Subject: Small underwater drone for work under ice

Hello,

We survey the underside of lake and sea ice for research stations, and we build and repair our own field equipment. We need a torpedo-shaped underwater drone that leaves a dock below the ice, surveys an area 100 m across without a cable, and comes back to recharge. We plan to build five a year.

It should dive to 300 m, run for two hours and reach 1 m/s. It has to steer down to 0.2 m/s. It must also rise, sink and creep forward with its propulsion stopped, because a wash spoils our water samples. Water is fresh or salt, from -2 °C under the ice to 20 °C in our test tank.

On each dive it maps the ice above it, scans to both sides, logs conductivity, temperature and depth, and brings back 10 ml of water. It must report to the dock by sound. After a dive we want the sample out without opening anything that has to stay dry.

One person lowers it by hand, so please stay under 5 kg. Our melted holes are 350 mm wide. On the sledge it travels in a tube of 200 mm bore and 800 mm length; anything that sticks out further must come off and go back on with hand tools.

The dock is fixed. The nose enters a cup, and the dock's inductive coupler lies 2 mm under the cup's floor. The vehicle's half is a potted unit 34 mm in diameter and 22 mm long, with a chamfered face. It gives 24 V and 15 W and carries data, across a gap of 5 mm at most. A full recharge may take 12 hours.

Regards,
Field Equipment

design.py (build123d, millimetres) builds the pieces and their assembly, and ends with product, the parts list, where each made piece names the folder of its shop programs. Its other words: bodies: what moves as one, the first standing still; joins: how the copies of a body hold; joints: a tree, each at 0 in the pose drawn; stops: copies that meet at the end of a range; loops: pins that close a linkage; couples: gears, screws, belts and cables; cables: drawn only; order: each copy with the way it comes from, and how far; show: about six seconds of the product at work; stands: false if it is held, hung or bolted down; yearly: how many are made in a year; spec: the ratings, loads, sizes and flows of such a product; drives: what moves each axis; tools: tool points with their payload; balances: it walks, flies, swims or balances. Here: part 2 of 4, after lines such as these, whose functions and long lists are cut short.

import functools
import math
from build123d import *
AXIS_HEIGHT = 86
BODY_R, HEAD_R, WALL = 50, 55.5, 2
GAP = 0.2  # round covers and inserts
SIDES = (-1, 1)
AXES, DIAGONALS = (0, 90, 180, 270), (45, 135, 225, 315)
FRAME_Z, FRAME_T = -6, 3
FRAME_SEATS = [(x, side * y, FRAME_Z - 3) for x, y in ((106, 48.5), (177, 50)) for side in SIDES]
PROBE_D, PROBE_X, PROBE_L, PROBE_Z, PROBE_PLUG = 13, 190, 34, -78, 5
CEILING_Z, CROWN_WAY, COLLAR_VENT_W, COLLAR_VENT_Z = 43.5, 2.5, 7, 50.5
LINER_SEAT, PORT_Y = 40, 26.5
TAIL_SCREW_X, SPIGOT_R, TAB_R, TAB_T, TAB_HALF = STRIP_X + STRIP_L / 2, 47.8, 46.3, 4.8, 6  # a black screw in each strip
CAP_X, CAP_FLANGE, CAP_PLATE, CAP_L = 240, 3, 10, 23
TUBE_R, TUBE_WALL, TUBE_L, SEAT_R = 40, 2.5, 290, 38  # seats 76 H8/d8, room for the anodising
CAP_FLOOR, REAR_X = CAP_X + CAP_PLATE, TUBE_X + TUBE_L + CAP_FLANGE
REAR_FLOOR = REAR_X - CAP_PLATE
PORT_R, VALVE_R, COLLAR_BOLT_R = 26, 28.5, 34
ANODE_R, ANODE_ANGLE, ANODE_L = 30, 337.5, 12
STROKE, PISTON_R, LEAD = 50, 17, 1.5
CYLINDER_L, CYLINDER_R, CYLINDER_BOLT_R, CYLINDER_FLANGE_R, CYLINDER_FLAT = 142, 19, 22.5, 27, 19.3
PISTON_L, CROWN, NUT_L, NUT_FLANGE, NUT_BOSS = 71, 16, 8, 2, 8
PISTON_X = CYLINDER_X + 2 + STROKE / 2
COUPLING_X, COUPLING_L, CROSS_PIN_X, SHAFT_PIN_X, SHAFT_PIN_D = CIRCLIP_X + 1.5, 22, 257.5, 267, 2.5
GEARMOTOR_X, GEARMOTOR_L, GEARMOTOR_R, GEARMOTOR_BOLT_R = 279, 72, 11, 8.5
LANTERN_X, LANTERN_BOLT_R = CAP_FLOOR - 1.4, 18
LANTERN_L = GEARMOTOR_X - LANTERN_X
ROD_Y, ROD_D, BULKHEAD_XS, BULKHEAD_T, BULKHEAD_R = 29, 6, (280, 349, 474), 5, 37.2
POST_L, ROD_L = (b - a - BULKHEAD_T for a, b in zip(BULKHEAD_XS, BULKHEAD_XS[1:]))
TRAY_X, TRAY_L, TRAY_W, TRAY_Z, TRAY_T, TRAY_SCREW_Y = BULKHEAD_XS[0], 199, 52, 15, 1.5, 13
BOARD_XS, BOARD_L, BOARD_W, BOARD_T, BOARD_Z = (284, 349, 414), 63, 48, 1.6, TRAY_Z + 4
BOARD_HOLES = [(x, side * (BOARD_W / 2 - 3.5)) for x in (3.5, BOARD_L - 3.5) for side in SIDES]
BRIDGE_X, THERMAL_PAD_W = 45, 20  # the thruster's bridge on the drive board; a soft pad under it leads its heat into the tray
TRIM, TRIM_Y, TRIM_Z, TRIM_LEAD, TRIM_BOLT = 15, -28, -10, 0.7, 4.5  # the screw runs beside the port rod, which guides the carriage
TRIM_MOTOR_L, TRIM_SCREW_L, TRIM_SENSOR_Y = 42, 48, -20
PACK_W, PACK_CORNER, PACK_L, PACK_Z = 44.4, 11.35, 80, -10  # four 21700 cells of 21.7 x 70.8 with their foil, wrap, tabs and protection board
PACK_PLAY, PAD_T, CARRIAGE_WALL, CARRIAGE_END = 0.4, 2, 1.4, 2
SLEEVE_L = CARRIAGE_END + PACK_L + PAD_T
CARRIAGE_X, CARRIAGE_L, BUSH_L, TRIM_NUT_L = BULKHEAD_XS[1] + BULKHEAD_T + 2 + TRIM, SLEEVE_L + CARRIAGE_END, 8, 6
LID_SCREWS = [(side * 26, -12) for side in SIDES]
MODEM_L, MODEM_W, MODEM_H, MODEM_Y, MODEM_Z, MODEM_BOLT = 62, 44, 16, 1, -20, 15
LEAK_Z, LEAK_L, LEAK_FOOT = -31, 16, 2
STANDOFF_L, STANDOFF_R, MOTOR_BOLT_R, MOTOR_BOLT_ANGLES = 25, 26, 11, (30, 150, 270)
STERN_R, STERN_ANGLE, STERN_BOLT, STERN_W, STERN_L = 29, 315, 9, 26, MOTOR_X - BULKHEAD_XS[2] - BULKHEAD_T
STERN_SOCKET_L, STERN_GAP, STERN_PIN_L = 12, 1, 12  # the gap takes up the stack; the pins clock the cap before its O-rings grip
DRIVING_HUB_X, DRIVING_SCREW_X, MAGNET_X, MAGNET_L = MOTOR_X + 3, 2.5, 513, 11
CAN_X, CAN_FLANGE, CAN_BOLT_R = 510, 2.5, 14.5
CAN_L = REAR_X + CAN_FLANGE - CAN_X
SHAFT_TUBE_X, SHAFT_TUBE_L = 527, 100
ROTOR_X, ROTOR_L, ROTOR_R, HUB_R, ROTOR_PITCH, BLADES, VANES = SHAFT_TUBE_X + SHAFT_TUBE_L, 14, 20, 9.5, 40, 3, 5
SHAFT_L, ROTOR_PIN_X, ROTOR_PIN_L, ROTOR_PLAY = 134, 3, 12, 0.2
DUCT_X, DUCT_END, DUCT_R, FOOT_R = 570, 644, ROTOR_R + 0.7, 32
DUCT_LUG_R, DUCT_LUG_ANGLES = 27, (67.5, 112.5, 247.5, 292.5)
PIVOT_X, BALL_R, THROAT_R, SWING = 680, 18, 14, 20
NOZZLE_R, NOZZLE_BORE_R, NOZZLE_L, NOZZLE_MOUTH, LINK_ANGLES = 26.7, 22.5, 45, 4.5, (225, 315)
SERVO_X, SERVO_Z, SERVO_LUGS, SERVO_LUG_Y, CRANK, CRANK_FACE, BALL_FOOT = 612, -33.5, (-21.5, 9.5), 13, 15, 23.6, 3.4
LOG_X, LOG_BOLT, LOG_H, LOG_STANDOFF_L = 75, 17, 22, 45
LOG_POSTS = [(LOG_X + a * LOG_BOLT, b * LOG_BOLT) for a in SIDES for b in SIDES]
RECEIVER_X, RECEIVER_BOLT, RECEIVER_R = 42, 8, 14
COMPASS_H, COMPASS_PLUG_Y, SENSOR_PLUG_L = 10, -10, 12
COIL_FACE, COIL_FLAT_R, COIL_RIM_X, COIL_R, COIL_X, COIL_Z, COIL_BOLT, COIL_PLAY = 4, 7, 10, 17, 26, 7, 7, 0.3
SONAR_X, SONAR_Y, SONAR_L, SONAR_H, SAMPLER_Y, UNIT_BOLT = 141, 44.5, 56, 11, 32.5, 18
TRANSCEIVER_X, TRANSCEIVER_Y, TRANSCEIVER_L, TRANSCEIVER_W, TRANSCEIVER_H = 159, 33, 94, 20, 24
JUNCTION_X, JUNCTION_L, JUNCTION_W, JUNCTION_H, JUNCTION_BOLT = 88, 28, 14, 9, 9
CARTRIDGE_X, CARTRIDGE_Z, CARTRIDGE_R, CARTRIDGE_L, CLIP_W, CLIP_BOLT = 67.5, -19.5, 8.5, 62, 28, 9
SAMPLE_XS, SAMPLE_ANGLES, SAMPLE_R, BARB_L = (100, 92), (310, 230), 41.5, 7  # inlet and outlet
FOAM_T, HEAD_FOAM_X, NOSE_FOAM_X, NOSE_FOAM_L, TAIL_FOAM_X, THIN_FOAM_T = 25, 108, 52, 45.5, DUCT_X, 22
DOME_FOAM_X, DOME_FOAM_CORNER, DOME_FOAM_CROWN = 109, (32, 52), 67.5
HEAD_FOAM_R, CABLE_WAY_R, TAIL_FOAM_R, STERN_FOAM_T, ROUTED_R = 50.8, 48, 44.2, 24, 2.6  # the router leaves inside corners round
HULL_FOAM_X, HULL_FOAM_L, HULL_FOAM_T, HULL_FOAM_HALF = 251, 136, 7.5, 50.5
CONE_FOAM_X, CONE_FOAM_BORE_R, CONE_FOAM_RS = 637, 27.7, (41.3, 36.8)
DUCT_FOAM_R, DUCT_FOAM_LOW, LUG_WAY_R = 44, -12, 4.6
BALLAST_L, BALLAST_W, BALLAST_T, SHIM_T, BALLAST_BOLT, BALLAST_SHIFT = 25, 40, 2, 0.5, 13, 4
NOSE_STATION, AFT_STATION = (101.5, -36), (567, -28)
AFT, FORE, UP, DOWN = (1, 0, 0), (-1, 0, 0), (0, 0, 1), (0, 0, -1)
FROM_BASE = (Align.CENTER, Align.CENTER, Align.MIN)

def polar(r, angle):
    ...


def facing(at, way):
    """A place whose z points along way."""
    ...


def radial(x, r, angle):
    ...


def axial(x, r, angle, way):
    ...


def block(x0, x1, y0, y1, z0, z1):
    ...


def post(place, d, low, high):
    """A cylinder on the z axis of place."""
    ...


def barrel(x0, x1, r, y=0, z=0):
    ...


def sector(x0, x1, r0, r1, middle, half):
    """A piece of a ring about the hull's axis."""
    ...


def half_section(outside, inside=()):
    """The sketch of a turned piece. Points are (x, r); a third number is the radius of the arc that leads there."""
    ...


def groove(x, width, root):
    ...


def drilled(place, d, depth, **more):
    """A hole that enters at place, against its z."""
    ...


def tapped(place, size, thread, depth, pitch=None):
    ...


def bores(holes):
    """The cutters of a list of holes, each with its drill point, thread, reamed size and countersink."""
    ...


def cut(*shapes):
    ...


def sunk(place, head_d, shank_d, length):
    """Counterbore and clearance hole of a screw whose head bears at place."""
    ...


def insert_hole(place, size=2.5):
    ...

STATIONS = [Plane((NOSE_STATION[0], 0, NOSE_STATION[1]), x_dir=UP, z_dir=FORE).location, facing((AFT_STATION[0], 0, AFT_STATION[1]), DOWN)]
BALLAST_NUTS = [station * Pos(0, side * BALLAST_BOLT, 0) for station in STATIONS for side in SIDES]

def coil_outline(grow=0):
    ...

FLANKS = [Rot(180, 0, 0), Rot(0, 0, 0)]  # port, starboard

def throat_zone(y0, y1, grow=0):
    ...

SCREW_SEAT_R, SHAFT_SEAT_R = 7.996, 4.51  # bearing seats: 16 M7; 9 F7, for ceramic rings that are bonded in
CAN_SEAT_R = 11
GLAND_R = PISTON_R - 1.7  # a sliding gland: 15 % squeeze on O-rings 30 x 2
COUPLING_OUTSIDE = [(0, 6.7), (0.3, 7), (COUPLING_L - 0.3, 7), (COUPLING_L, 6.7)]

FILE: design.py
COUPLING_INSIDE = [(0, 4.52), (0.5, 4.02), (10.5, 4.02), (10.5, 3.01), (COUPLING_L - 0.3, 3.01), (COUPLING_L, 3.31)]
COUPLING_HOLES = [drilled(radial(CROSS_PIN_X - COUPLING_X, 7, 90), 2.8, 15, ream=2.98),
                  drilled(radial(SHAFT_PIN_X - COUPLING_X, 7, 90), SHAFT_PIN_D - 0.2, 15, ream=SHAFT_PIN_D - 0.02)]


def make_coupling():
    with BuildPart() as coupling:
        revolve(half_section(COUPLING_OUTSIDE, COUPLING_INSIDE), Axis.X)
        cut(bores(COUPLING_HOLES))
    return coupling.part


LANTERN_OUTSIDE = [(0, 14.7), (0.3, 14.98), (1.4, 14.98), (1.4, 21.5), (4.4, 21.5), (4.4, 14.8), (LANTERN_L - 0.5, 14.8), (LANTERN_L, 14.3)]
LANTERN_INSIDE = [(0, 12.5), (LANTERN_L - 3, 12.5), (LANTERN_L - 3, 3.5), (LANTERN_L - 1.6, 3.5), (LANTERN_L - 1.6, 6), (LANTERN_L - 0.3, 6), (LANTERN_L, 6.3)]
GEARMOTOR_BOLT_ANGLES = (30, 150, 270)
LANTERN_HOLES = ([drilled(axial(1.4, LANTERN_BOLT_R, a, FORE), 3.4, 3.5) for a in DIAGONALS]
                 + [drilled(axial(LANTERN_L, GEARMOTOR_BOLT_R, a, AFT), 3.4, 3.5) for a in GEARMOTOR_BOLT_ANGLES]
                 + [drilled(radial(SHAFT_PIN_X - LANTERN_X - 1, 14.8, a), 10, 4) for a in (90, 270)])  # for the shaft pin's punch and anvil


def make_lantern():
    with BuildPart() as lantern:
        revolve(half_section(LANTERN_OUTSIDE, LANTERN_INSIDE), Axis.X)
        cut(bores(LANTERN_HOLES))
    return lantern.part


# ================================================================ Chassis and trim mass

ROD_STUD, ROD_R = BULKHEAD_T + 6, ROD_D / 2 - 0.03  # the rod is ground to come out at 6 e8 once it is anodised
ROD_RELIEF, STUD_HOLE_D = (-1.1, 1.1, 1.15), 3.1


def column_outline(length, r):
    return [(-ROD_STUD, 1.1), (0.4 - ROD_STUD, 1.5), (0, 1.5), (0, r - 0.2), (0.2, r), (length - 0.2, r), (length, r - 0.2)]


def column_holes(length, r):
    """The tapped end, and a cross hole for the bar that tightens it; on the rod it lies between the paths of the two bushes."""
    return tapped(axial(length, 0, 0, AFT), 3, 7.5, 9), drilled(radial(length / 2, r, 90), 2, 2 * r + 0.5)


def column(length, r):
    with BuildPart() as rod:
        revolve(half_section(column_outline(length, r)), Axis.X)
        cut(groove(*ROD_RELIEF), bores(column_holes(length, r)))
    return rod.part


def make_chassis_post():
    return column(POST_L, ROD_D / 2)


def make_chassis_rod():
    return column(ROD_L, ROD_R)


# Bulkheads lie flat here: x is the hull's y, y is the hull's z
BULKHEAD_TAPS = [tapped(facing((side * TRAY_SCREW_Y, TRAY_Z, BULKHEAD_T / 2), (0, 1, 0)), 2.5, 7.5, 9) for side in SIDES]
STUD_HOLES, ROD_END_HOLES = ([drilled(Pos(side * ROD_Y, 0, BULKHEAD_T), d, BULKHEAD_T + 0.5) for side in SIDES] for d in (STUD_HOLE_D, 3.4))
TRIM_BOLTS = [(TRIM_Y + side * TRIM_BOLT, TRIM_Z) for side in SIDES]
MODEM_BOLTS = [(MODEM_Y + side * MODEM_BOLT, MODEM_Z) for side in SIDES]
TRIM_MOTOR_HOLES = [drilled(Pos(TRIM_Y, TRIM_Z, BULKHEAD_T), 4.8, BULKHEAD_T + 1, ream=5), *[drilled(Pos(*at, BULKHEAD_T), 1.8, BULKHEAD_T + 0.5) for at in TRIM_BOLTS]]
MODEM_HOLES = [drilled(Pos(*at, BULKHEAD_T), 2.9, BULKHEAD_T + 0.5, countersink=5.6) for at in MODEM_BOLTS]
LEAK_TAPS = [tapped(Pos(0, LEAK_Z, BULKHEAD_T), 2.5, BULKHEAD_T + 1, BULKHEAD_T + 2)]
STERN_PLACE = Rot(STERN_ANGLE, 0, 0) * Pos(BULKHEAD_XS[2] + BULKHEAD_T, STERN_R, 0)
STERN_BOLTS = [tuple((STERN_PLACE * Pos(0, 0, side * STERN_BOLT)).position)[1:] for side in SIDES]
SOCKET_HOLES = [drilled(facing((y, z, 0), DOWN), 2.9, BULKHEAD_T + 0.5, countersink=5.8) for y, z in STERN_BOLTS]
CABLE_WAY = (17, -20)
# Outer radius, and the windows as y, z and diameter; the acetal bulkheads centre the chassis in the tube, and the aluminium one stays clear of it
FRONT_BULKHEAD = BULKHEAD_R, [(0, 0, 2 * GEARMOTOR_R + 0.6), *[(side * CABLE_WAY[0], CABLE_WAY[1], 14) for side in SIDES]]
TRIM_BULKHEAD = BULKHEAD_R - 0.7, [(0, 0, 17), (1, -22.5, 18), (19, -7, 13), (-17.5, -4, 9)]
REAR_BULKHEAD = BULKHEAD_R, [(0, PACK_Z, 28), (-23, -16, 12)]
FRONT_BULKHEAD_HOLES = BULKHEAD_TAPS + LEAK_TAPS + STUD_HOLES
TRIM_BULKHEAD_HOLES = BULKHEAD_TAPS + STUD_HOLES + TRIM_MOTOR_HOLES + MODEM_HOLES
REAR_BULKHEAD_HOLES = BULKHEAD_TAPS + LEAK_TAPS + ROD_END_HOLES + SOCKET_HOLES


def bulkhead_outline(r, windows):
    with BuildSketch() as disc:
        Circle(r)
        with Locations((0, TRAY_Z)):
            Rectangle(80, 30, align=(Align.CENTER, Align.MIN), mode=Mode.SUBTRACT)
        fillet(disc.vertices().filter_by_position(Axis.Y, TRAY_Z - 0.1, TRAY_Z + 0.1), 3)
        for y, z, d in windows:
            with Locations((y, z)):
                Circle(d / 2, mode=Mode.SUBTRACT)
    return disc.sketch


def make_front_bulkhead():
    with BuildPart() as bulkhead:
        extrude(bulkhead_outline(*FRONT_BULKHEAD), BULKHEAD_T)
        cut(bores(FRONT_BULKHEAD_HOLES))
    return bulkhead.part


def make_trim_bulkhead():
    """Takes the trim drive's thrust. The posts and rods clamp it square, and the motor's pilot is drilled in one jig with their holes."""
    with BuildPart() as bulkhead:
        extrude(bulkhead_outline(*TRIM_BULKHEAD), BULKHEAD_T)
        cut(bores(TRIM_BULKHEAD_HOLES))
    return bulkhead.part


def make_rear_bulkhead():
    with BuildPart() as bulkhead:
        extrude(bulkhead_outline(*REAR_BULKHEAD), BULKHEAD_T)
        cut(bores(REAR_BULKHEAD_HOLES))
    return bulkhead.part


TRAY_SCREWS = [Pos(x + BULKHEAD_T / 2, side * TRAY_SCREW_Y, TRAY_Z + TRAY_T) for x in BULKHEAD_XS for side in SIDES]
BOARD_POSTS = [Pos(x0 + x, y, TRAY_Z) for x0 in BOARD_XS for x, y in BOARD_HOLES]


def make_board_tray():
    with BuildPart() as tray:
        with BuildSketch():
            RectangleRounded(TRAY_L, TRAY_W, 2, align=(Align.MIN, Align.CENTER))
            with Locations(*[(p.position.X - TRAY_X, p.position.Y) for p in TRAY_SCREWS]):
                Circle(1.45, mode=Mode.SUBTRACT)
            with Locations(*[(p.position.X - TRAY_X, p.position.Y) for p in BOARD_POSTS]):
                Circle(2.1, mode=Mode.SUBTRACT)
            with Locations(*[(x - TRAY_X + BOARD_L / 2, 0) for x in BOARD_XS[:2]]):  # whole under the drive board, whose heat sink it is
                RectangleRounded(44, 28, 5, mode=Mode.SUBTRACT)
        extrude(amount=TRAY_T)
    return tray.part


def bare_board():
    with BuildPart() as board:
        with BuildSketch():
            Rectangle(BOARD_L, BOARD_W, align=(Align.MIN, Align.CENTER))
            with Locations(*BOARD_HOLES):
                Circle(1.35, mode=Mode.SUBTRACT)
        extrude(amount=BOARD_T)
    return board.part


def make_computer_board():
    return bare_board()


def make_power_board():
    return bare_board()


def make_drive_board():
    return bare_board()


def pack_outline(grow=0):
    with BuildSketch(Plane.YZ) as outline:
        with Locations((0, PACK_Z)):
            RectangleRounded(PACK_W + 2 * grow, PACK_W + 2 * grow, PACK_CORNER + grow)
    return outline.sketch


CARRIAGE_HOLES = [drilled(axial(0, ROD_Y, 180, FORE), 7.6, CARRIAGE_L + 0.5, ream=8.03), drilled(facing((0, TRIM_Y, TRIM_Z), FORE), 6.8, TRIM_NUT_L + 1, ream=7)]
TRIM_NUT_OUTSIDE = [(0, 4.5), (1, 4.5), (1, 3.47), (TRIM_NUT_L - 0.5, 3.47), (TRIM_NUT_L, 3.1)]
TRIM_MAGNET = Pos(3, TRIM_SENSOR_Y, TRAY_Z - 2)


def make_carriage():
    half = PACK_W / 2
    with BuildPart() as carriage:
        extrude(pack_outline(PACK_PLAY + CARRIAGE_WALL), SLEEVE_L)
        cut(block(16, SLEEVE_L - 16, -30, 30, PACK_Z - 8, PACK_Z + 19), block(16, SLEEVE_L - 16, -9, 9, -40, 20))  # windows, also for the leads
        add([barrel(0, TRIM_NUT_L, 6, TRIM_Y, TRIM_Z), block(0, TRIM_NUT_L, TRIM_Y, -half, TRIM_Z - 6, 0), TRIM_MAGNET * block(-3, 3, -3, 4, -10, 0)])
        for side in SIDES:
            for x in (0, CARRIAGE_L - BUSH_L):
                add([barrel(x, x + BUSH_L, 6, side * ROD_Y), block(x, min(x + BUSH_L, SLEEVE_L), side * half, side * ROD_Y, -5, 5)])
        add([barrel(SLEEVE_L - 10, SLEEVE_L, 3, y, z) + block(SLEEVE_L - 10, SLEEVE_L, y, y / 2, z - 3, z + 3) for y, z in LID_SCREWS])
        extrude(Pos(CARRIAGE_END, 0, 0) * pack_outline(PACK_PLAY), CARRIAGE_L, mode=Mode.SUBTRACT)
        cut(barrel(0, 1, 4.7, TRIM_Y, TRIM_Z), barrel(0, CARRIAGE_END, 14, z=PACK_Z))
        cut([barrel(SLEEVE_L - 7, SLEEVE_L, 0.85, y, z) for y, z in LID_SCREWS], post(TRIM_MAGNET, 3.1, -2, 0))
        cut(bores(CARRIAGE_HOLES))
        with BuildSketch(Plane.YZ):  # the port rod guides in two bushes; the starboard one floats in slots and only stops the roll
            with Locations((ROD_Y, 0)):
                SlotOverall(ROD_D + 1.6, ROD_D + 0.4)
        extrude(amount=CARRIAGE_L, mode=Mode.SUBTRACT)
    return carriage.part


def make_carriage_lid():
    with BuildPart() as lid:
        with BuildSketch(Plane.YZ):
            with Locations((0, PACK_Z)):
                RectangleRounded(PACK_W, PACK_W, PACK_CORNER)
            with Locations((0, LID_SCREWS[1][1])):
                SlotCenterToCenter(2 * LID_SCREWS[1][0], 6)
            with Locations(*LID_SCREWS):
                Circle(1.25, mode=Mode.SUBTRACT)
        extrude(amount=CARRIAGE_END)
    return lid.part


def make_trim_nut():
    with BuildPart() as nut:
        revolve(half_section(TRIM_NUT_OUTSIDE, [(0, 2), (TRIM_NUT_OUTSIDE[-1][0], 2)]), Axis.X)
    return nut.part


# ================================================================ Thruster

def make_motor_plate():
    with BuildPart() as plate:
        with BuildSketch() as outline:
            Rectangle(45, 45, rotation=45)
            fillet(outline.vertices(), 4)
            with Locations(polar(STERN_R - 3, STERN_ANGLE)):
                RectangleRounded(17, STERN_W, 3, rotation=STERN_ANGLE)
            with Locations(polar(STERN_R, STERN_ANGLE)):
                Circle(3.5, mode=Mode.SUBTRACT)
            with Locations(*STERN_BOLTS):
                Circle(1.45, mode=Mode.SUBTRACT)
            Circle(5.1, mode=Mode.SUBTRACT)
            with Locations(*[polar(STANDOFF_R, a) for a in AXES], *[polar(MOTOR_BOLT_R, a) for a in MOTOR_BOLT_ANGLES]):
                Circle(1.7, mode=Mode.SUBTRACT)
        extrude(amount=2)
    return plate.part


DRIVING_HUB_L = MAGNET_X + MAGNET_L - DRIVING_HUB_X
DRIVING_HUB_OUTSIDE = [(0, 5.7), (0.3, 6), (5, 6), (5, 13.5), (5.5, 14), (DRIVING_HUB_L - 0.3, 14), (DRIVING_HUB_L, 13.7)]
DRIVING_HUB_INSIDE = [(0, 2.01), (7, 2.01), (7, 11), (DRIVING_HUB_L - MAGNET_L, 11), (DRIVING_HUB_L - MAGNET_L, 12.55), (DRIVING_HUB_L - 0.3, 12.55),
                      (DRIVING_HUB_L, 12.85)]
DRIVING_HUB_HOLES = [tapped(radial(DRIVING_SCREW_X, 6, 90), 3, 5.8, 6.8)]


def make_driving_hub():
    with BuildPart() as hub:
        revolve(half_section(DRIVING_HUB_OUTSIDE, DRIVING_HUB_INSIDE), Axis.X)
        cut(bores(DRIVING_HUB_HOLES))
    return hub.part


DRIVEN_HUB_L = SHAFT_TUBE_X - MAGNET_X
DRIVEN_HUB_OUTSIDE = [(0, 4.15), (0.3, 4.45), (MAGNET_L, 4.45), (MAGNET_L, 6), (MAGNET_L + 1.5, 6), (MAGNET_L + 1.5, 2.8), (DRIVEN_HUB_L, 2.8)]
DRIVEN_HUB_BORE, HUB_PIN_X = 4.02, MAGNET_L / 2
DRIVEN_HUB_HOLES = [drilled(radial(HUB_PIN_X, DRIVEN_HUB_OUTSIDE[1][1], 90), 1.6, 9.5)]  # the magnet ring covers the pin


def make_driven_hub():
    with BuildPart() as hub:
        revolve(half_section(DRIVEN_HUB_OUTSIDE, [(0, DRIVEN_HUB_BORE / 2), (DRIVEN_HUB_L, DRIVEN_HUB_BORE / 2)]), Axis.X)
        cut(bores(DRIVEN_HUB_HOLES))
    return hub.part


CAN_NECK = REAR_FLOOR - CAN_X
CAN_OUTSIDE = [(0, 8.3), (0.5, 8.8), (CAN_NECK, 8.8), (CAN_NECK, CAN_SEAT_R - 0.4), (CAN_NECK + 1, CAN_SEAT_R - 0.04), (CAN_L - CAN_FLANGE, CAN_SEAT_R - 0.04),
               (CAN_L - CAN_FLANGE, 17.5), (CAN_L, 17.5)]
CAN_INSIDE = [(1.5, 8), (CAN_L - 0.5, 8), (CAN_L, 8.5)]
CAN_GROOVE = (CAN_NECK + 3, 2.7, CAN_SEAT_R - 1.5)  # O-ring 18.5 x 2
CAN_HOLES = [drilled(axial(CAN_L, CAN_BOLT_R, a, AFT), 2.9, CAN_FLANGE + 0.5) for a in DIAGONALS]


def make_sealing_can():
    with BuildPart() as can:
        revolve(half_section(CAN_OUTSIDE), Axis.X)
        revolve(half_section(CAN_INSIDE), Axis.X, mode=Mode.SUBTRACT)
        cut(groove(*CAN_GROOVE), bores(CAN_HOLES))
    return can.part


SHAFT_COLLAR = CAN_X + CAN_L - SHAFT_TUBE_X
HOUSING_X = SHAFT_TUBE_X + SHAFT_COLLAR + 2
SHAFT_TUBE_OUTSIDE = [(0, 7.5), (0.5, 7.98), (SHAFT_COLLAR, 7.98), (SHAFT_COLLAR, 9.8), (SHAFT_COLLAR + 2, 9.8), (SHAFT_COLLAR + 2, 6.5),
                      (SHAFT_TUBE_L - 0.5, 6.5), (SHAFT_TUBE_L, 6)]
SHAFT_TUBE_SEAT = [(0, SHAFT_SEAT_R + 0.3), (0.3, SHAFT_SEAT_R), (4, SHAFT_SEAT_R), (4, 4)]  # 684
SHAFT_FLOAT = 0.15  # the front seat is this much deeper, so that the pair is never preloaded
SHAFT_TUBE_INSIDE = SHAFT_TUBE_SEAT[:2] + [(x + SHAFT_FLOAT, r) for x, r in SHAFT_TUBE_SEAT[2:]] + [(SHAFT_TUBE_L - x, r) for x, r in SHAFT_TUBE_SEAT[::-1]]


def make_shaft_tube():
    with BuildPart() as tube:
        revolve(half_section(SHAFT_TUBE_OUTSIDE, SHAFT_TUBE_INSIDE), Axis.X)
    return tube.part


SHAFT_SHOULDERS = (DRIVEN_HUB_L + 4, ROTOR_X - 4 - MAGNET_X)
SHAFT_THREAD = ROTOR_X + ROTOR_L + ROTOR_PLAY - MAGNET_X  # washer and nut stop on this shoulder, and do not squeeze the rotor
SHAFT_RELIEF = (SHAFT_THREAD, 1.1, 1.15)
JOURNAL_R = 1.995  # 4 g6
SHAFT_OUTSIDE = [(0, 1.7), (0.5, JOURNAL_R), (SHAFT_SHOULDERS[0], JOURNAL_R), (SHAFT_SHOULDERS[0], 2.5), (SHAFT_SHOULDERS[1], 2.5),
                 (SHAFT_SHOULDERS[1], JOURNAL_R), (SHAFT_THREAD, JOURNAL_R), (SHAFT_THREAD, 1.5), (SHAFT_L - 0.4, 1.5), (SHAFT_L, 1.1)]
SHAFT_HOLES = [drilled(radial(x, JOURNAL_R, 90), 1.6, 4.5) for x in (HUB_PIN_X, ROTOR_X + ROTOR_PIN_X - MAGNET_X)]
ROTOR_HOLES = [drilled(axial(ROTOR_L, 0, 0, AFT), 3.8, ROTOR_L + 0.5, ream=4.02)]


def make_rotor_shaft():
    with BuildPart() as shaft:
        revolve(half_section(SHAFT_OUTSIDE), Axis.X)
        cut(groove(*SHAFT_RELIEF), bores(SHAFT_HOLES))
    return shaft.part


def make_rotor():
    blade_l = ROTOR_L - 3
    wrap = 360 * blade_l / ROTOR_PITCH
    with BuildPart() as rotor:
        outline = Face(Wire.make_polygon([(2, HUB_R - 2, -1.2), (2, ROTOR_R + 1, -1.9), (2, ROTOR_R + 1, 1.9), (2, HUB_R - 2, 1.2)]))
        blade = Solid.extrude_linear_with_rotation(outline, (2, 0, 0), (blade_l, 0, 0), wrap) & sector(0, ROTOR_L, 1, ROTOR_R, wrap / 2, wrap / 2)
        revolve(half_section([(0, 2.9), (0.8, 2.9), (0.8, HUB_R), (ROTOR_L, HUB_R)]), Axis.X)
        add([Rot(k * 360 / BLADES, 0, 0) * blade for k in range(BLADES)])
        with BuildSketch(Plane.YZ):  # pocket for the shaft's cross pin
            Rectangle(1.8, ROTOR_PIN_L + 0.6)
        extrude(amount=ROTOR_PIN_X + 1, mode=Mode.SUBTRACT)
        cut(bores(ROTOR_HOLES))
    return rotor.part


HOUSING_SCREWS = [axial(HOUSING_X - 0.5, FOOT_R, a, AFT) for a in AXES]
DUCT_SCREWS = [axial(DUCT_END + 4, DUCT_LUG_R, a, AFT) for a in DUCT_LUG_ANGLES]
DUCT_NUTS = [axial(DUCT_END, DUCT_LUG_R, a, AFT) for a in DUCT_LUG_ANGLES]
SERVOS = [Pos(SERVO_X, 0, SERVO_Z) * flank for flank in FLANKS]
SERVO_SCREWS = [servo * facing((x, SERVO_LUG_Y + 1.5, 0), (0, 1, 0)) for servo in SERVOS for x in SERVO_LUGS]


def make_intake_housing():
    outer = DUCT_R + WALL
    with BuildPart() as housing:
        revolve(half_section([(DUCT_X, outer), (DUCT_END - 6, outer), (DUCT_END - 6, outer + 2), (DUCT_END, outer + 2), (DUCT_END, outer),
                              (DUCT_END + 1.5, outer), (DUCT_END + 2, outer - 0.5)]), Axis.X)
        add([flank * throat_zone(10, PORT_Y, 1.7) for flank in FLANKS])
        add([post(place, 8, -8, 0) for place in DUCT_NUTS])
        add([block(p.position.X - 3.2, p.position.X + 3.2, math.copysign(6, p.position.Y), math.copysign(SERVO_LUG_Y, p.position.Y), SERVO_Z - 4, -15)
             for p in SERVO_SCREWS])
        # Seat of the aft ballast plates
        add([post(place, 8, -6, 0) for place in BALLAST_NUTS[2:]])
        add([STATIONS[1] * block(-4, 4, -BALLAST_BOLT, BALLAST_BOLT, -6, 0), STATIONS[1] * block(3, 16, -9, 9, -9, 0)])
        cut(barrel(DUCT_X + WALL, DUCT_END + 3, DUCT_R), throat_zone(-30, 30), [post(place, 4, -7, 0) for place in BALLAST_NUTS[2:]])
        add([barrel(HOUSING_X, ROTOR_X, HUB_R), block(DUCT_X + 1, ROTOR_X - 5, -1, 1, -DUCT_R - 1, DUCT_R + 1)])
        # Bars across the intakes keep fingers and ice out of the rotor
        add([flank * (throat_zone(DUCT_R + 0.5, PORT_Y, 1) & block(DUCT_X, ROTOR_X, 0, PORT_Y, z - 0.7, z + 0.7)) for flank in FLANKS for z in (-3.7, 3.7)])
        for a in AXES:  # legs with their ribs
            add(Rot(a, 0, 0) * block(HOUSING_X, HOUSING_X + 5, 0, FOOT_R - 3.5, -4.5, 4.5))
            add(Rot(a, 0, 0) * block(HOUSING_X, DUCT_X + 1, 0, outer - 1, -1, 1))
        add([post(place, 11, REAR_X - HOUSING_X + 0.5, 4) for place in HOUSING_SCREWS])
        cut([sunk(place, 6.2, 3.4, 5) for place in HOUSING_SCREWS], barrel(HOUSING_X - 1, ROTOR_X + 1, 6.65))
        cut([insert_hole(place) for place in DUCT_NUTS], [post(place, 1.7, -8, 0) for place in SERVO_SCREWS])
    return housing.part


OUTLET_HOLES = [drilled(radial(PIVOT_X, BALL_R, a), 3.35, 4.5) for a in (90, 270)]


def make_duct_outlet():
    """Stator vanes, the ball end over which the nozzle swings, and the cone that stops its mouth in every direction."""
    outer, neck = DUCT_R + WALL, THROAT_R + 1.7
    def on_ball(r):
        return math.sqrt(BALL_R ** 2 - r ** 2)
    def on_stop(r):
        (u, v), (along, back) = polar(NOZZLE_MOUTH + 0.05, SWING), polar(r, SWING)
        return PIVOT_X - u - back, along - v
    rim, root = on_stop(NOZZLE_R - 0.2), on_stop(19)
    with BuildPart() as outlet:
        outside = [(DUCT_END, outer + 2), (DUCT_END + 4, outer + 2), (DUCT_END + 7, outer), (rim[0] - 5, neck + 2.2), (rim[0] - 2, rim[1]), rim, root,
                   (root[0], neck), (PIVOT_X - on_ball(neck), neck), (PIVOT_X + on_ball(17), 17, BALL_R)]
        inside = [(DUCT_END, outer + GAP), (DUCT_END + 2.2, outer + GAP), (DUCT_END + 2.2, DUCT_R), (DUCT_END + 6, DUCT_R), (PIVOT_X - 14, THROAT_R),
                  (PIVOT_X + on_ball(17), THROAT_R)]
        revolve(half_section(outside, inside), Axis.X)
        revolve(half_section([(DUCT_END + 0.5, HUB_R), (DUCT_END + 6, HUB_R), (PIVOT_X - 12, 1, 30)]), Axis.X)
        with BuildSketch() as vane:
            Polygon((DUCT_END + 3, 3), (DUCT_END + 16, 3), (DUCT_END + 16, 17.3), (DUCT_END + 6, DUCT_R + 1), (DUCT_END + 3, DUCT_R + 1), align=None)
        vane = extrude(amount=0.6, both=True, mode=Mode.PRIVATE)
        add([Rot(90 + k * 360 / VANES, 0, 0) * vane for k in range(VANES)])
        add([post(place, 8, -4, 0) - barrel(DUCT_END, DUCT_END + 4, outer + 1) for place in DUCT_SCREWS])
        cut([sunk(place, 5, 2.9, 5) for place in DUCT_SCREWS], barrel(DUCT_END, DUCT_END + 5, 4.5), bores(OUTLET_HOLES))
    return outlet.part


RING_R = NOZZLE_BORE_R - 0.2
RING_OUTSIDE = [(-3.5, RING_R - 0.4), (-1.5, RING_R), (1.5, RING_R), (3.5, RING_R - 0.4)]
RING_INSIDE = [(-3.5, BALL_R + 0.6), (-3.2, BALL_R + 0.3), (3.5, BALL_R + 0.3)]
RING_HOLES = ([drilled(radial(0, RING_R, a), 3, 5) for a in (90, 270)] + [drilled(radial(0, RING_R, a), 3.1, 5) for a in (0, 180)])


def make_gimbal_ring():
    with BuildPart() as ring:
        revolve(half_section(RING_OUTSIDE, RING_INSIDE), Axis.X)
        cut(bores(RING_HOLES))
    return ring.part


NOZZLE_OUTSIDE = [(-NOZZLE_MOUTH, NOZZLE_R - 0.5), (0.5 - NOZZLE_MOUTH, NOZZLE_R), (4, NOZZLE_R), (13, 22.8, 15), (30, 16.5), (NOZZLE_L - 0.5, 14.5), (NOZZLE_L, 14)]
NOZZLE_INSIDE = [(-NOZZLE_MOUTH, NOZZLE_BORE_R + 0.4), (0.4 - NOZZLE_MOUTH, NOZZLE_BORE_R), (0, NOZZLE_BORE_R),
                 (*polar(NOZZLE_BORE_R, 60), NOZZLE_BORE_R), (30, 13.5), (NOZZLE_L, 12.5)]
NOZZLE_HOLES = ([drilled(radial(0, NOZZLE_R, a), 3, 5.5) for a in (0, 180)] + [tapped(radial(0, NOZZLE_R, a), 2, 5.2, 6.5) for a in LINK_ANGLES])


def make_nozzle():
    with BuildPart() as nozzle:
        revolve(half_section(NOZZLE_OUTSIDE, NOZZLE_INSIDE), Axis.X)
        cut(bores(NOZZLE_HOLES))
    return nozzle.part


CRANK_BALLS = [facing((SERVO_X, side * (CRANK_FACE + BALL_FOOT), SERVO_Z + CRANK), (0, side, 0)) for side in SIDES]
NOZZLE_BALLS = [radial(PIVOT_X, NOZZLE_R + BALL_FOOT, a) for a in LINK_ANGLES]
LINK_L, ROD_END_L = (NOZZLE_BALLS[0].position - CRANK_BALLS[0].position).length, 13
PUSH_ROD_D, PUSH_ROD_L, PUSH_ROD_THREAD = 3, 56, 9.5
PUSH_ROD_END = [(0, 0.7), (0.3, 1), (PUSH_ROD_THREAD + 0.7, 1), (PUSH_ROD_THREAD + 1.5, PUSH_ROD_D / 2)]

PUSH_ROD_OUTSIDE = PUSH_ROD_END + [(PUSH_ROD_L - x, r) for x, r in PUSH_ROD_END[::-1]]


def make_push_rod():
    with BuildPart() as rod:
        revolve(half_section(PUSH_ROD_OUTSIDE), Axis.X)
    return rod.part


# ================================================================ Head frame, foam and ballast

FRAME_BEND_R = 3
FRAME_OUTLINE = [(COIL_X + FRAME_T + FRAME_BEND_R, 14), (34, 14), (37, 23), (55.5, 23), (86, 43), (99, 50), (112, 51.2), (170, 52.6),
                 (183, 52.6), (183, 23), (97, 23), (97, 0)]
SONAR_BOLTS = [(SONAR_X + a * UNIT_BOLT, side * SONAR_Y) for side in SIDES for a in SIDES]
SAMPLER_BOLTS = [(SONAR_X + a * UNIT_BOLT, -SAMPLER_Y) for a in SIDES]
TRANSCEIVER_BOLTS = [(TRANSCEIVER_X + a * UNIT_BOLT, TRANSCEIVER_Y) for a in SIDES]
JUNCTION_BOLTS = [(JUNCTION_X, side * JUNCTION_BOLT) for side in SIDES]
COMPASS_BOLTS = [(RECEIVER_X, side * UNIT_BOLT) for side in SIDES]
CLIP_SCREWS = [facing((CARTRIDGE_X, side * CLIP_BOLT, FRAME_Z - 3), DOWN) for side in SIDES]
RECEIVER_BOLTS = [(RECEIVER_X, side * RECEIVER_BOLT) for side in SIDES]
SONAR_WAYS = [(91, side * 37) for side in SIDES]
FRAME_HOLES = ([tapped(Pos(x, y, FRAME_T), 2.5, 4, 5) for x, y, _ in FRAME_SEATS] + [tapped(Pos(x, y, FRAME_T), 3, 4.1, 5) for x, y in LOG_POSTS]
               + [tapped(Pos(CARTRIDGE_X, side * CLIP_BOLT, FRAME_T), 2.5, 4, 5) for side in SIDES]
               + [drilled(facing((x, y, 0), DOWN), 2.9, FRAME_T + 0.5, countersink=5.6) for x, y in SONAR_BOLTS + COMPASS_BOLTS]
               + [drilled(Pos(x, y, FRAME_T), 2.9, FRAME_T + 0.5, countersink=5.6) for x, y in SAMPLER_BOLTS + TRANSCEIVER_BOLTS + JUNCTION_BOLTS + RECEIVER_BOLTS]
               + [drilled(facing((COIL_X, side * COIL_BOLT, COIL_Z - FRAME_Z), FORE), 2.9, FRAME_T + 0.5) for side in SIDES])
COIL_TAB_H = COIL_Z - FRAME_Z + 6


def frame_outline():
    with BuildSketch() as outline:
        Polygon(*[(x, -y) for x, y in FRAME_OUTLINE[:-1]], *FRAME_OUTLINE[-2::-1], align=None)
        fillet(outline.vertices().filter_by_position(Axis.X, 96, 98) + outline.vertices().group_by(Axis.X)[-1], 2)
        with Locations(*SONAR_WAYS):
            Circle(4, mode=Mode.SUBTRACT)
    return outline.sketch


def make_head_frame():
    root, half = FRAME_OUTLINE[0]
    with BuildPart() as frame:
        extrude(frame_outline(), FRAME_T)
        with BuildSketch(Plane.XZ):
            with Locations((root, FRAME_T + FRAME_BEND_R)):
                Circle(FRAME_T + FRAME_BEND_R)
                Circle(FRAME_BEND_R, mode=Mode.SUBTRACT)
                Rectangle(20, 20, align=Align.MAX, mode=Mode.INTERSECT)
            with Locations((COIL_X, FRAME_T + FRAME_BEND_R)):
                Rectangle(FRAME_T, COIL_TAB_H - FRAME_T - FRAME_BEND_R, align=Align.MIN)
        extrude(amount=half, both=True)
        cut(bores(FRAME_HOLES))
    return frame.part


def make_receiver_pad():
    with BuildPart() as pad:
        with BuildSketch():
            Circle(RECEIVER_R)
            with Locations(*[(0, y) for _, y in RECEIVER_BOLTS]):
                Circle(1.5, mode=Mode.SUBTRACT)
        extrude(amount=2)
    return pad.part


def make_cartridge_clip():
    """Behind the chin panel; each jaw gives 0.5 as the cartridge is pushed up into it."""
    lip, drop = polar(CARTRIDGE_R, 20)
    with BuildPart() as clip:
        with BuildSketch(Plane.XZ.shift_origin((CARTRIDGE_X, 0, CARTRIDGE_Z))):
            Circle(CARTRIDGE_R + 1.5)
            with Locations((0, 6)):
                Rectangle(12, FRAME_Z - CARTRIDGE_Z - 6, align=(Align.CENTER, Align.MIN))
            Circle(CARTRIDGE_R, mode=Mode.SUBTRACT)
            Polygon((-lip, -drop), (-lip - 0.6, -drop - 1.3), (-lip - 3, -drop - 1.3), (-lip, -12), (lip, -12), (lip + 3, -drop - 1.3), (lip + 0.6, -drop - 1.3),
                    (lip, -drop), align=None, mode=Mode.SUBTRACT)
        extrude(amount=CLIP_W / 2, both=True)
        cut([sunk(place, 5.2, 2.9, 4) for place in CLIP_SCREWS])
    return clip.part


# Subsea buoyancy foam of 0.25 g/cm3, closed-cell, rated for 300 m without creep or uptake of water (crush pressure 5 MPa), and coated all over with dark epoxy.

CHANNEL_Y, CHANNEL_FLOOR = TRANSCEIVER_Y - TRANSCEIVER_W / 2 - 0.5, FRAME_Z - TRANSCEIVER_H - 0.5


def head_slice(channels, edges):
    """Each channel is its side, where it begins and its top. Each edge is the side and height of a square edge, which a corner relief clears."""
    with BuildPart() as foam:
        with BuildSketch():
            Circle(HEAD_FOAM_R)
            Circle(CYLINDER_R + 0.1, mode=Mode.SUBTRACT)
            for side, inner, top in channels:
                with Locations((side * (inner + 20), CHANNEL_FLOOR)):
                    RectangleRounded(40, top - CHANNEL_FLOOR, ROUTED_R, align=(Align.CENTER, Align.MIN), mode=Mode.SUBTRACT)
            with Locations(*[(side * (CHANNEL_Y + ROUTED_R), z - 0.5) for side, z in edges]):
                Circle(ROUTED_R, mode=Mode.SUBTRACT)
            with PolarLocations(CABLE_WAY_R + 5.5, 2, 45, 180):  # notches in which the cables of coupler and log are laid
                SlotCenterToCenter(10, 2 * ROUTED_R, mode=Mode.SUBTRACT)
            with Locations(*[(side * BALLAST_BOLT, NOSE_STATION[1]) for side in SIDES]):  # room for the ballast screws over a short stack
                Circle(3, mode=Mode.SUBTRACT)
            with Locations((0, 51)):
                RectangleRounded(12, 20, ROUTED_R, mode=Mode.SUBTRACT)
            with Locations((0, -55)):
                Rectangle(60, 20, mode=Mode.SUBTRACT)
        extrude(amount=FOAM_T)
    return foam.part


def make_head_foam():
    """Has channels for the head frame and its units."""
    return head_slice([(side, inner, top) for side in SIDES for inner, top in ((CHANNEL_Y, FRAME_Z + FRAME_T + 0.5), (40, 9))],
                      [(side, FRAME_Z + FRAME_T) for side in SIDES])


def make_rear_head_foam():
    """Behind the frame: room for the transceiver to starboard and for a cable to port. Its fuller port side levels the vehicle."""
    return head_slice([(1, CHANNEL_Y, FRAME_Z + 0.5), (-1, CHANNEL_Y, CHANNEL_FLOOR + 6)], [(1, FRAME_Z)])


def make_nose_foam():
    """Its notch, before the cylinder's mouth, lets the air out of the bore."""
    with BuildPart() as foam:
        with BuildSketch():
            RectangleRounded(NOSE_FOAM_L, 63, 6, align=(Align.MIN, Align.CENTER))
            with Locations((NOSE_FOAM_L, 0)):
                RectangleRounded(10, 12, ROUTED_R, mode=Mode.SUBTRACT)
            with Locations(*[(x - NOSE_FOAM_X, y) for x, y in LOG_POSTS]):
                Circle(3.4, mode=Mode.SUBTRACT)
        extrude(amount=THIN_FOAM_T)
    return foam.part


def make_dome_foam():
    """An arch in the upper cover, behind the log's beams."""
    y, z = DOME_FOAM_CORNER
    with BuildPart() as foam:
        with BuildSketch():
            with BuildLine():
                ThreePointArc((-y, z), (0, DOME_FOAM_CROWN), (y, z))
                Polyline((y, z), (y, 0), (-y, 0), (-y, z))
            make_face()
            Circle(HEAD_FOAM_R + 0.5, mode=Mode.SUBTRACT)
        extrude(amount=THIN_FOAM_T, dir=UP)
    return foam.part


def tail_arch(low):
    """What lies above that height inside the tail cone, with ways for the air at the crown, the skin's tabs, and the housing's screws and their key."""
    with BuildSketch() as arch:
        Circle(TAIL_FOAM_R)
        with Locations((0, low)):
            Rectangle(76, CEILING_Z - CROWN_WAY - low, align=(Align.CENTER, Align.MIN), mode=Mode.INTERSECT)
        with PolarLocations(TAB_R, 2, DIAGONALS[0], 180):
            RectangleRounded(2 * TAB_T + 1.6, 12, ROUTED_R, mode=Mode.SUBTRACT)
        with PolarLocations(FOOT_R, 4):
            Circle(3.25, mode=Mode.SUBTRACT)
    return arch.sketch


def make_stern_foam():
    """Straddles the hub and the top rib of the intake housing, and clears the vacuum plug and the pressure sensor."""
    with BuildPart() as foam:
        with BuildSketch():
            add(tail_arch(4))
            Circle(HUB_R + 0.1, mode=Mode.SUBTRACT)
            SlotCenterToCenter(2 * DUCT_R, 2 * ROUTED_R, rotation=90, mode=Mode.SUBTRACT)
            with PolarLocations(VALVE_R - 1, 2, DIAGONALS[0], 180):
                Circle(7.2, mode=Mode.SUBTRACT)
        extrude(amount=STERN_FOAM_T)
    return foam.part


def make_tail_foam():
    """A saddle on the duct; ends above the intakes."""
    bore = DUCT_R + WALL + 0.1
    with BuildPart() as foam:
        with BuildSketch():
            add(tail_arch(14))
            Circle(bore, mode=Mode.SUBTRACT)
            Rectangle(2 * bore, bore, align=(Align.CENTER, Align.MAX), mode=Mode.SUBTRACT)
            with PolarLocations(VALVE_R - 5, 2, DIAGONALS[0], 180):  # straight ways to the vacuum plug, for key and hose, and to the pressure sensor
                SlotCenterToCenter(10, 9, mode=Mode.SUBTRACT)
        extrude(amount=THIN_FOAM_T)
    return foam.part


def make_duct_foam():
    """An arch in the tail cone, behind the intake liners; it comes off with them, over the duct's lugs and the nozzle. Ends above the servos' cranks."""
    with BuildPart() as foam:
        with BuildSketch():
            Circle(DUCT_FOAM_R)
            with Locations((0, DUCT_FOAM_LOW)):
                Rectangle(76, CEILING_Z - CROWN_WAY - DUCT_FOAM_LOW, align=(Align.CENTER, Align.MIN), mode=Mode.INTERSECT)
            Circle(CONE_FOAM_BORE_R, mode=Mode.SUBTRACT)
            with Locations(*[polar(DUCT_LUG_R, a) for a in DUCT_LUG_ANGLES[:2]]):
                Circle(LUG_WAY_R, mode=Mode.SUBTRACT)
        extrude(amount=THIN_FOAM_T)
    return foam.part


def make_wide_cone_foam():
    """A ring in the tail cone, with flats that pass the intakes' seats and the air at the crown, and ways for the duct's lugs and the nozzle's links."""
    with BuildPart() as foam:
        with BuildSketch():
            Circle(CONE_FOAM_RS[0])
            with Locations((0, CONE_FOAM_RS[0] - CROWN_WAY)):
                Rectangle(76, 90, align=(Align.CENTER, Align.MAX), mode=Mode.INTERSECT)
            Circle(CONE_FOAM_BORE_R, mode=Mode.SUBTRACT)
            with Locations(*[polar(DUCT_LUG_R, a) for a in DUCT_LUG_ANGLES]):
                Circle(LUG_WAY_R, mode=Mode.SUBTRACT)
            for link, lug in zip(LINK_ANGLES, DUCT_LUG_ANGLES[2:]):  # each link's way runs into that of the lug beside it
                with Locations(polar(30, link)):
                    Circle(7.3, mode=Mode.SUBTRACT)
                SlotCenterPoint(polar(DUCT_LUG_R + 0.5, (link + lug) / 2), polar(DUCT_LUG_R, lug), 2 * LUG_WAY_R, mode=Mode.SUBTRACT)
        extrude(amount=THIN_FOAM_T)
    return foam.part


def make_narrow_cone_foam():
    """An arch over the nozzle, open below for its links."""
    with BuildPart() as foam:
        with BuildSketch():
            Circle(CONE_FOAM_RS[1])
            with Locations((0, -14)):
                Rectangle(76, 14 + CONE_FOAM_RS[1] - CROWN_WAY, align=(Align.CENTER, Align.MIN), mode=Mode.INTERSECT)
            Circle(CONE_FOAM_BORE_R, mode=Mode.SUBTRACT)
        extrude(amount=THIN_FOAM_T)
    return foam.part


def make_hull_foam():
    with BuildPart() as foam:
        add(sector(0, HULL_FOAM_L, TUBE_R + 0.1, TUBE_R + 0.1 + HULL_FOAM_T, 90, HULL_FOAM_HALF))
    return foam.part


def ballast(thickness):
    with BuildPart() as plate:
        with BuildSketch():
            RectangleRounded(BALLAST_L, BALLAST_W, 3)
            with Locations((-BALLAST_SHIFT, -BALLAST_BOLT), (-BALLAST_SHIFT, BALLAST_BOLT)):
                Circle(1.7, mode=Mode.SUBTRACT)
        extrude(amount=thickness)
    return plate.part


def make_ballast_plate():
    return ballast(BALLAST_T)


def make_ballast_shim():
    return ballast(SHIM_T)


# ================================================================ Bought parts

def turned(outside, inside=()):
    with BuildPart() as part:
        revolve(half_section(outside, inside), Axis.X)
    return part.part


def built(solids, less=()):
    with BuildPart() as part:
        add(solids)
        if less:
            cut(less)
    return part.part


def hexagon(flats, low, high):
    return Solid.extrude(Face(Wire.make_polygon([(*polar(flats / math.sqrt(3), 60 * k), low) for k in range(6)])), (0, 0, high - low))


def about_z(outline):
    return Solid.revolve(Face(Wire.make_polygon([(r, 0, z) for r, z in outline])), 360, Axis.Z)


def shank(d, length):
    return [(0, -length), (0.38 * d, -length), (d / 2, 0.12 * d - length)]


KEYS = {1.6: 1.5, 2: 1.5, 2.5: 2, 3: 2.5}


@functools.cache
def cap_screw(d, length):  # ISO 4762
    r = {1.6: 1.5, 2: 1.9, 2.5: 2.25, 3: 2.75}[d]
    return built(about_z([*shank(d, length), (d / 2, 0), (r, 0), (r, 0.9 * d), (r - 0.08 * d, d), (0, d)]), hexagon(KEYS[d], 0.45 * d, d))


@functools.cache
def button_screw(d, length):  # ISO 7380
    r, h = {2.5: (2.35, 1.4), 3: (2.85, 1.65)}[d]
    head = [(r, 0), (r, 0.15 * h), (0.91 * r, 0.4 * h), (0.7 * r, 0.75 * h), (0.45 * r, h), (0, h)]
    return built(about_z([*shank(d, length), (d / 2, 0), *head]), hexagon(d - 1, 0.35 * h, h))


@functools.cache
def flush_screw(d, length):  # ISO 10642
    return built(about_z([*shank(d, length), (d / 2, -0.62 * d), (1.12 * d, 0), (0, 0)]), hexagon(d - 1, -0.44 * d, 0))


@functools.cache
def set_screw(d, length):  # ISO 4026
    return built(about_z([*shank(d, length), (d / 2, 0), (0, 0)]), hexagon(d / 2, -0.5 * d, 0))


@functools.cache
def tapping_screw(d, length):
    r, h = {1.6: (1.5, 1.33), 2.2: (2.1, 1.83)}[d]
    outline = [(0, -length), (0.1 * d, -length), (d / 2, 0.8 * d - length), (d / 2, 0), (r, 0), (r, 0.58 * h), (0.68 * r, h), (0, h)]
    return built(about_z(outline), [block(-a, a, -b, b, 0.45 * h, h) for a, b in ((0.55 * r, 0.13 * r), (0.13 * r, 0.55 * r))])


@functools.cache
def dowel(d, length):  # ISO 2338
    return built(about_z([(0, 0), (0.4 * d, 0), (d / 2, 0.1 * d), (d / 2, length - 0.1 * d), (0.4 * d, length), (0, length)]))


@functools.cache
def grooved_pin():  # ISO 8741 3 x 8; three ridges bite into the plastic
    return built([dowel(3, 8), *[post(Pos(*polar(1.25, a), 0), 0.6, 4.5, 7.5) for a in (0, 120, 240)]])


@functools.cache
def sleeve(bore, d, low, high):
    return built(post(Pos(), d, low, high), post(Pos(), bore, low, high))


@functools.cache
def o_ring(bore, cord):
    return built(Solid.make_torus((bore + cord) / 2, cord / 2))


def port_fitting(thread_d, flats, body_d, height, reach=9):
    """Connector, valve or sensor; its hexagon bears on z = 0. Its face seal is part of the unit"""
    return built([post(Pos(), thread_d, -reach, 0), hexagon(flats, 0, 5), post(Pos(), body_d, 5, height)])


def penetrator():
    return built(port_fitting(8, 11, 9, 10, CAP_PLATE + 1), post(Pos(), 6, 3, 10))


def wet_plug():
    return built(about_z([(0, -5), (3, -5), (3, 0), (4.5, 0), (4.5, 7), (2, 10), (0, 10)]))


def sensor_plug():
    return built(about_z([(0, -4), (1.7, -4), (2.02, -3.5), (2.02, 0), (3, 0), (3, SENSOR_PLUG_L - 3), (1.5, SENSOR_PLUG_L), (0, SENSOR_PLUG_L)]))


def plug_socket(place):
    return post(place, 4, -4.5, 0)


def circlip():  # DIN 471 8
    return built([post(Pos(), 10.6, 0, 0.8), block(-3, 3, 4, 7, 0, 0.8)],
                 [post(Pos(), 7.6, 0, 1), block(-0.4, 0.4, 0, 8, 0, 1), *[post(Pos(side * 1.7, 5.5, 0), 1.2, 0, 1) for side in SIDES]])


def piston_wiper():
    return turned([(0, PISTON_R), (0.5, PISTON_R), (1.2, PISTON_R - 0.2), (2, PISTON_R - 0.2)], [(0, GLAND_R), (2, GLAND_R)])


def leak_probe():
    """A strip on the hull's floor, and the foot by which it is screwed to a bulkhead."""
    strip = sector(0, LEAK_L, BULKHEAD_R - 2, BULKHEAD_R, 270, 7)
    return built([strip, block(0, LEAK_FOOT, -4, 4, 1 - BULKHEAD_R, LEAK_Z + 3.5)], barrel(0, LEAK_FOOT, 1.35, z=LEAK_Z))


def grommet():
    return built(about_z([(2.5, -1), (5.2, -1), (5.2, 0), (4, 0), (4, FRAME_T), (5.2, FRAME_T), (5.2, FRAME_T + 1), (2.5, FRAME_T + 1)]))


@functools.cache
def hex_standoff(length):
    return built([hexagon(5.5, 0, length), post(Pos(), 3, -5, 0)], post(Pos(), 3, length - 8, length))


def lock_nut():  # ISO 10511 M3
    return built([hexagon(5.5, 0, 2.4), about_z([(0, 2.4), (2.6, 2.4), (2.2, 4), (0, 4)])], post(Pos(), 3, 0, 4))


@functools.cache
def jam_nut():  # ISO 4032 M2
    return built(hexagon(4, 0, 1.6), post(Pos(), 2, 0, 1.6))


def gearmotor():
    bolts = [post(axial(0, GEARMOTOR_BOLT_R, a, AFT), 3, 0, 6) for a in GEARMOTOR_BOLT_ANGLES]
    return built([barrel(-1.5, 0, 5.98), barrel(0, 32, GEARMOTOR_R), barrel(32, 66, GEARMOTOR_R - 0.2), barrel(66, GEARMOTOR_L, 8)], [barrel(-1.5, 8, 3.05), *bolts])


def gearmotor_shaft():
    return built(barrel(-17, 8, 3), post(Pos(SHAFT_PIN_X - GEARMOTOR_X, 0, 0), SHAFT_PIN_D + 0.02, -4, 4))


def trim_motor():
    case = [barrel(-18, 0, 6), barrel(6 - TRIM_MOTOR_L, -18, 5.9), barrel(-TRIM_MOTOR_L, 6 - TRIM_MOTOR_L, 5), barrel(0, 1.5, 2.49)]
    return built(case, [barrel(-8, 2, 1.55), *[barrel(-4, 0, 0.8, side * TRIM_BOLT) for side in SIDES]])


def trim_screw():
    return built([barrel(-8, 2, 1.5), barrel(2, TRIM_SCREW_L, 2)])


def battery_pack():
    with BuildPart() as pack:
        extrude(pack_outline(), PACK_L)
        fillet([e for face in pack.faces().filter_by(Axis.X) for e in face.edges()], 1)
    return pack.part


def thermal_pad():
    with BuildPart() as pad:
        Box(THERMAL_PAD_W, THERMAL_PAD_W, BOARD_Z - TRAY_Z - TRAY_T, align=FROM_BASE)
    return pad.part


def pack_pad():
    with BuildPart() as pad:
        extrude(pack_outline(-6), PAD_T)
    return pad.part


def modem():
    """A board set in its screening can, which stands on its end."""
    can = block(-MODEM_L, 0, -MODEM_W / 2, MODEM_W / 2, -MODEM_H / 2, MODEM_H / 2)
    return built(can.fillet(1.5, can.edges().filter_by(Axis.X)), [barrel(-7, 0, 1.25, side * MODEM_BOLT) for side in SIDES])


def thruster_stator():
    bolts = [post(axial(0, MOTOR_BOLT_R, a, FORE), 3, 0, 5) for a in MOTOR_BOLT_ANGLES]
    return built([barrel(0, 1.5, 5), barrel(-3, 0, 21.5), barrel(-13, -3, 18)], [barrel(-13, 1.5, 2.05), *bolts])


def thruster_rotor():
    bell = barrel(-17, -3.5, 21.4) - barrel(-14, -3.5, 18.5)
    return built([bell, barrel(-14, -13, 3.5), barrel(-13, 9.5, 2)], block(3, 9.5, -2, 2, 1.6, 2))


def stern_socket():
    face = STERN_SOCKET_L
    funnels = [facing((face, 0, side * 5), FORE) * about_z([(0, 0), (2.4, 0), (1.6, 1.5), (1.6, face), (0, face)]) for side in SIDES]
    return built(block(0, face, -4, 4, -STERN_W / 2, STERN_W / 2),
                 [*funnels, block(face - 6.5, face, -3.2, 3.2, -2.2, 2.2), *[barrel(0, 6, 1.25, z=side * STERN_BOLT) for side in SIDES]])


def stern_plug():
    face = STERN_SOCKET_L + STERN_GAP
    pins = [facing((face, 0, side * 5), FORE) * about_z([(0, 0), (1.5, 0), (1.5, STERN_PIN_L - 2), (0.2, STERN_PIN_L), (0, STERN_PIN_L)]) for side in SIDES]
    return built([block(face, STERN_L, -4, 4, -STERN_W / 2, STERN_W / 2), block(face - 6, face, -3, 3, -2, 2), *pins],
                 [barrel(STERN_L - 6, STERN_L, 1.25, z=side * STERN_BOLT) for side in SIDES])


def servo():
    """The starboard servo about its output; y points outboard."""
    case = [block(-18, 6, 0.5, 19, -6, 6), block(SERVO_LUGS[0] - 3, SERVO_LUGS[1] + 3, SERVO_LUG_Y, SERVO_LUG_Y + 1.5, -5, 5)]
    return built(case, [post(facing((0, 0, 0), (0, 1, 0)), 4.1, 14, 19), *[post(facing((x, 0, 0), (0, 1, 0)), 2.4, 12, 15) for x in SERVO_LUGS]])


def servo_crank():
    hub, eye = facing((0, 0, 0), (0, 1, 0)), facing((0, 0, CRANK), (0, 1, 0))
    arm = [post(hub, 4, 14, CRANK_FACE), post(hub, 7, 19.3, CRANK_FACE), post(eye, 5, 19.3, CRANK_FACE), block(-2.5, 2.5, 19.3, CRANK_FACE, 0, CRANK)]
    return built(arm, post(eye, 2, 19, CRANK_FACE))


def link_ball():
    foot = about_z([(0, -BALL_FOOT), (2, -BALL_FOOT), (2, 0.6 - BALL_FOOT), (1.5, 1.2 - BALL_FOOT), (1.5, 2.6), (0, 2.6)])
    return built([Solid.make_sphere(2.5), foot], post(Pos(), 2, -5, 3))


def link_socket():
    return built([post(Pos(), 7.4, -1, 1), block(0, 5, -1.8, 1.8, -1, 1), barrel(5, ROD_END_L, 2)], [Solid.make_sphere(2.53), barrel(5.6, ROD_END_L, 1)])


def velocity_log():
    with BuildPart() as log:
        add(about_z([(0, 0), (28, 0), (28, LOG_H - 8), (10, LOG_H), (0, LOG_H)]))
        add([post(Rot(0, 0, a) * Pos(18, 0, LOG_H - 4) * Rot(0, 22.5, 0), 16, -3, 1.2) for a in AXES])
        cut([sunk(Pos(x - LOG_X, y, 5), 6, 3.4, 5) for x, y in LOG_POSTS])
    return log.part


def acoustic_receiver():
    body = about_z([(0, 0), (RECEIVER_R, 0), (RECEIVER_R, -16), (11, -22), (5, -25), (0, -25)])
    return built(body, [post(Pos(0, y, 0), 2.5, -7, 0) for _, y in RECEIVER_BOLTS])


def bolted_unit(length, width, height, edge, bolt=UNIT_BOLT):
    """A potted unit that stands on z = 0 with two tapped holes."""
    with BuildPart() as unit:
        Box(length, width, height, align=FROM_BASE)
        fillet(unit.edges().filter_by(Axis.X).group_by(Axis.Z)[-1], edge)
        cut([post(Pos(side * bolt, 0, 0), 2.5, 0, 7) for side in SIDES])
    return unit.part


def side_scan_array():
    return built(bolted_unit(SONAR_L, 7, SONAR_H, 1.5), plug_socket(facing((-SONAR_L / 2, 0, SONAR_H / 2), FORE)))


def compass():
    return built(bolted_unit(44, 14, COMPASS_H, 2), plug_socket(Pos(COMPASS_PLUG_Y, 0, COMPASS_H)))


def sample_cartridge():
    """Lies across the hull, with a Luer elbow at each end."""
    across, half = facing((0, 0, 0), (0, 1, 0)), CARTRIDGE_L / 2
    return built([post(across, 2 * CARTRIDGE_R, -half, half), post(across, 6, -half - 5, half + 5), *[barrel(0, BARB_L, 1.5, side * (half + 2.5)) for side in SIDES]])


def sample_port():
    return built([post(Pos(), 5, -2.5, 10), barrel(0, BARB_L, 1.5)], [post(Pos(), 2, -1, 10), barrel(0, BARB_L, 0.8)])


def charging_coil():
    return built(turned(coil_outline()), [barrel(COIL_X - 5, COIL_X, 1.25, side * COIL_BOLT) for side in SIDES])


def ctd_probe():
    top = Pos(PROBE_PLUG, 0, PROBE_D / 2 - 1)
    return built(turned([(0, PROBE_D / 2), (PROBE_L - 2, PROBE_D / 2), (PROBE_L, PROBE_D / 2 - 2, 2)]), [plug_socket(top), post(top, 6.5, 0, 2)])


# ================================================================ Where the hidden pieces stand

def aft(x, y=0, z=0):
    """z points aft, x to starboard and y up."""
    return facing((x, y, z), AFT)


def along_link(crank, nozzle):
    """The two rod ends and the rod between a crank's ball and the nozzle's."""
    way = (nozzle.position - crank.position).normalized()
    ends = [Plane(ball.position, x_dir=way * sign, z_dir=Plane(ball).z_dir - way * way.dot(Plane(ball).z_dir)).location for ball, sign in ((crank, 1), (nozzle, -1))]
    return *ends, ends[0] * Pos((LINK_L - PUSH_ROD_L) / 2, 0, 0)


HULL = Pos(0, 0, AXIS_HEIGHT)
FRONT_CAP, REAR_CAP = Pos(CAP_X, 0, 0), Pos(REAR_X, 0, 0) * Rot(0, 0, 180)
FRAME_TOP = FRAME_Z + FRAME_T
NUT_X = PISTON_X + PISTON_L + NUT_FLANGE - NUT_L
LINKS = [along_link(crank, nozzle) for crank, nozzle in zip(CRANK_BALLS, NOZZLE_BALLS)]
PENETRATORS = [axial(CAP_X, PORT_R, a, FORE) for a in DIAGONALS] + [axial(REAR_X, PORT_R, a, AFT) for a in LINK_ANGLES]
WET_PLUGS = [place * Pos(0, 0, 10) for place in PENETRATORS]
VACUUM_PLUG, PRESSURE_SENSOR = axial(REAR_X, VALVE_R, 45, AFT), axial(REAR_X, PORT_R, 135, AFT)
ANODES = [cap * axial(0, ANODE_R, ANODE_ANGLE, FORE) for cap in (FRONT_CAP, REAR_CAP)]
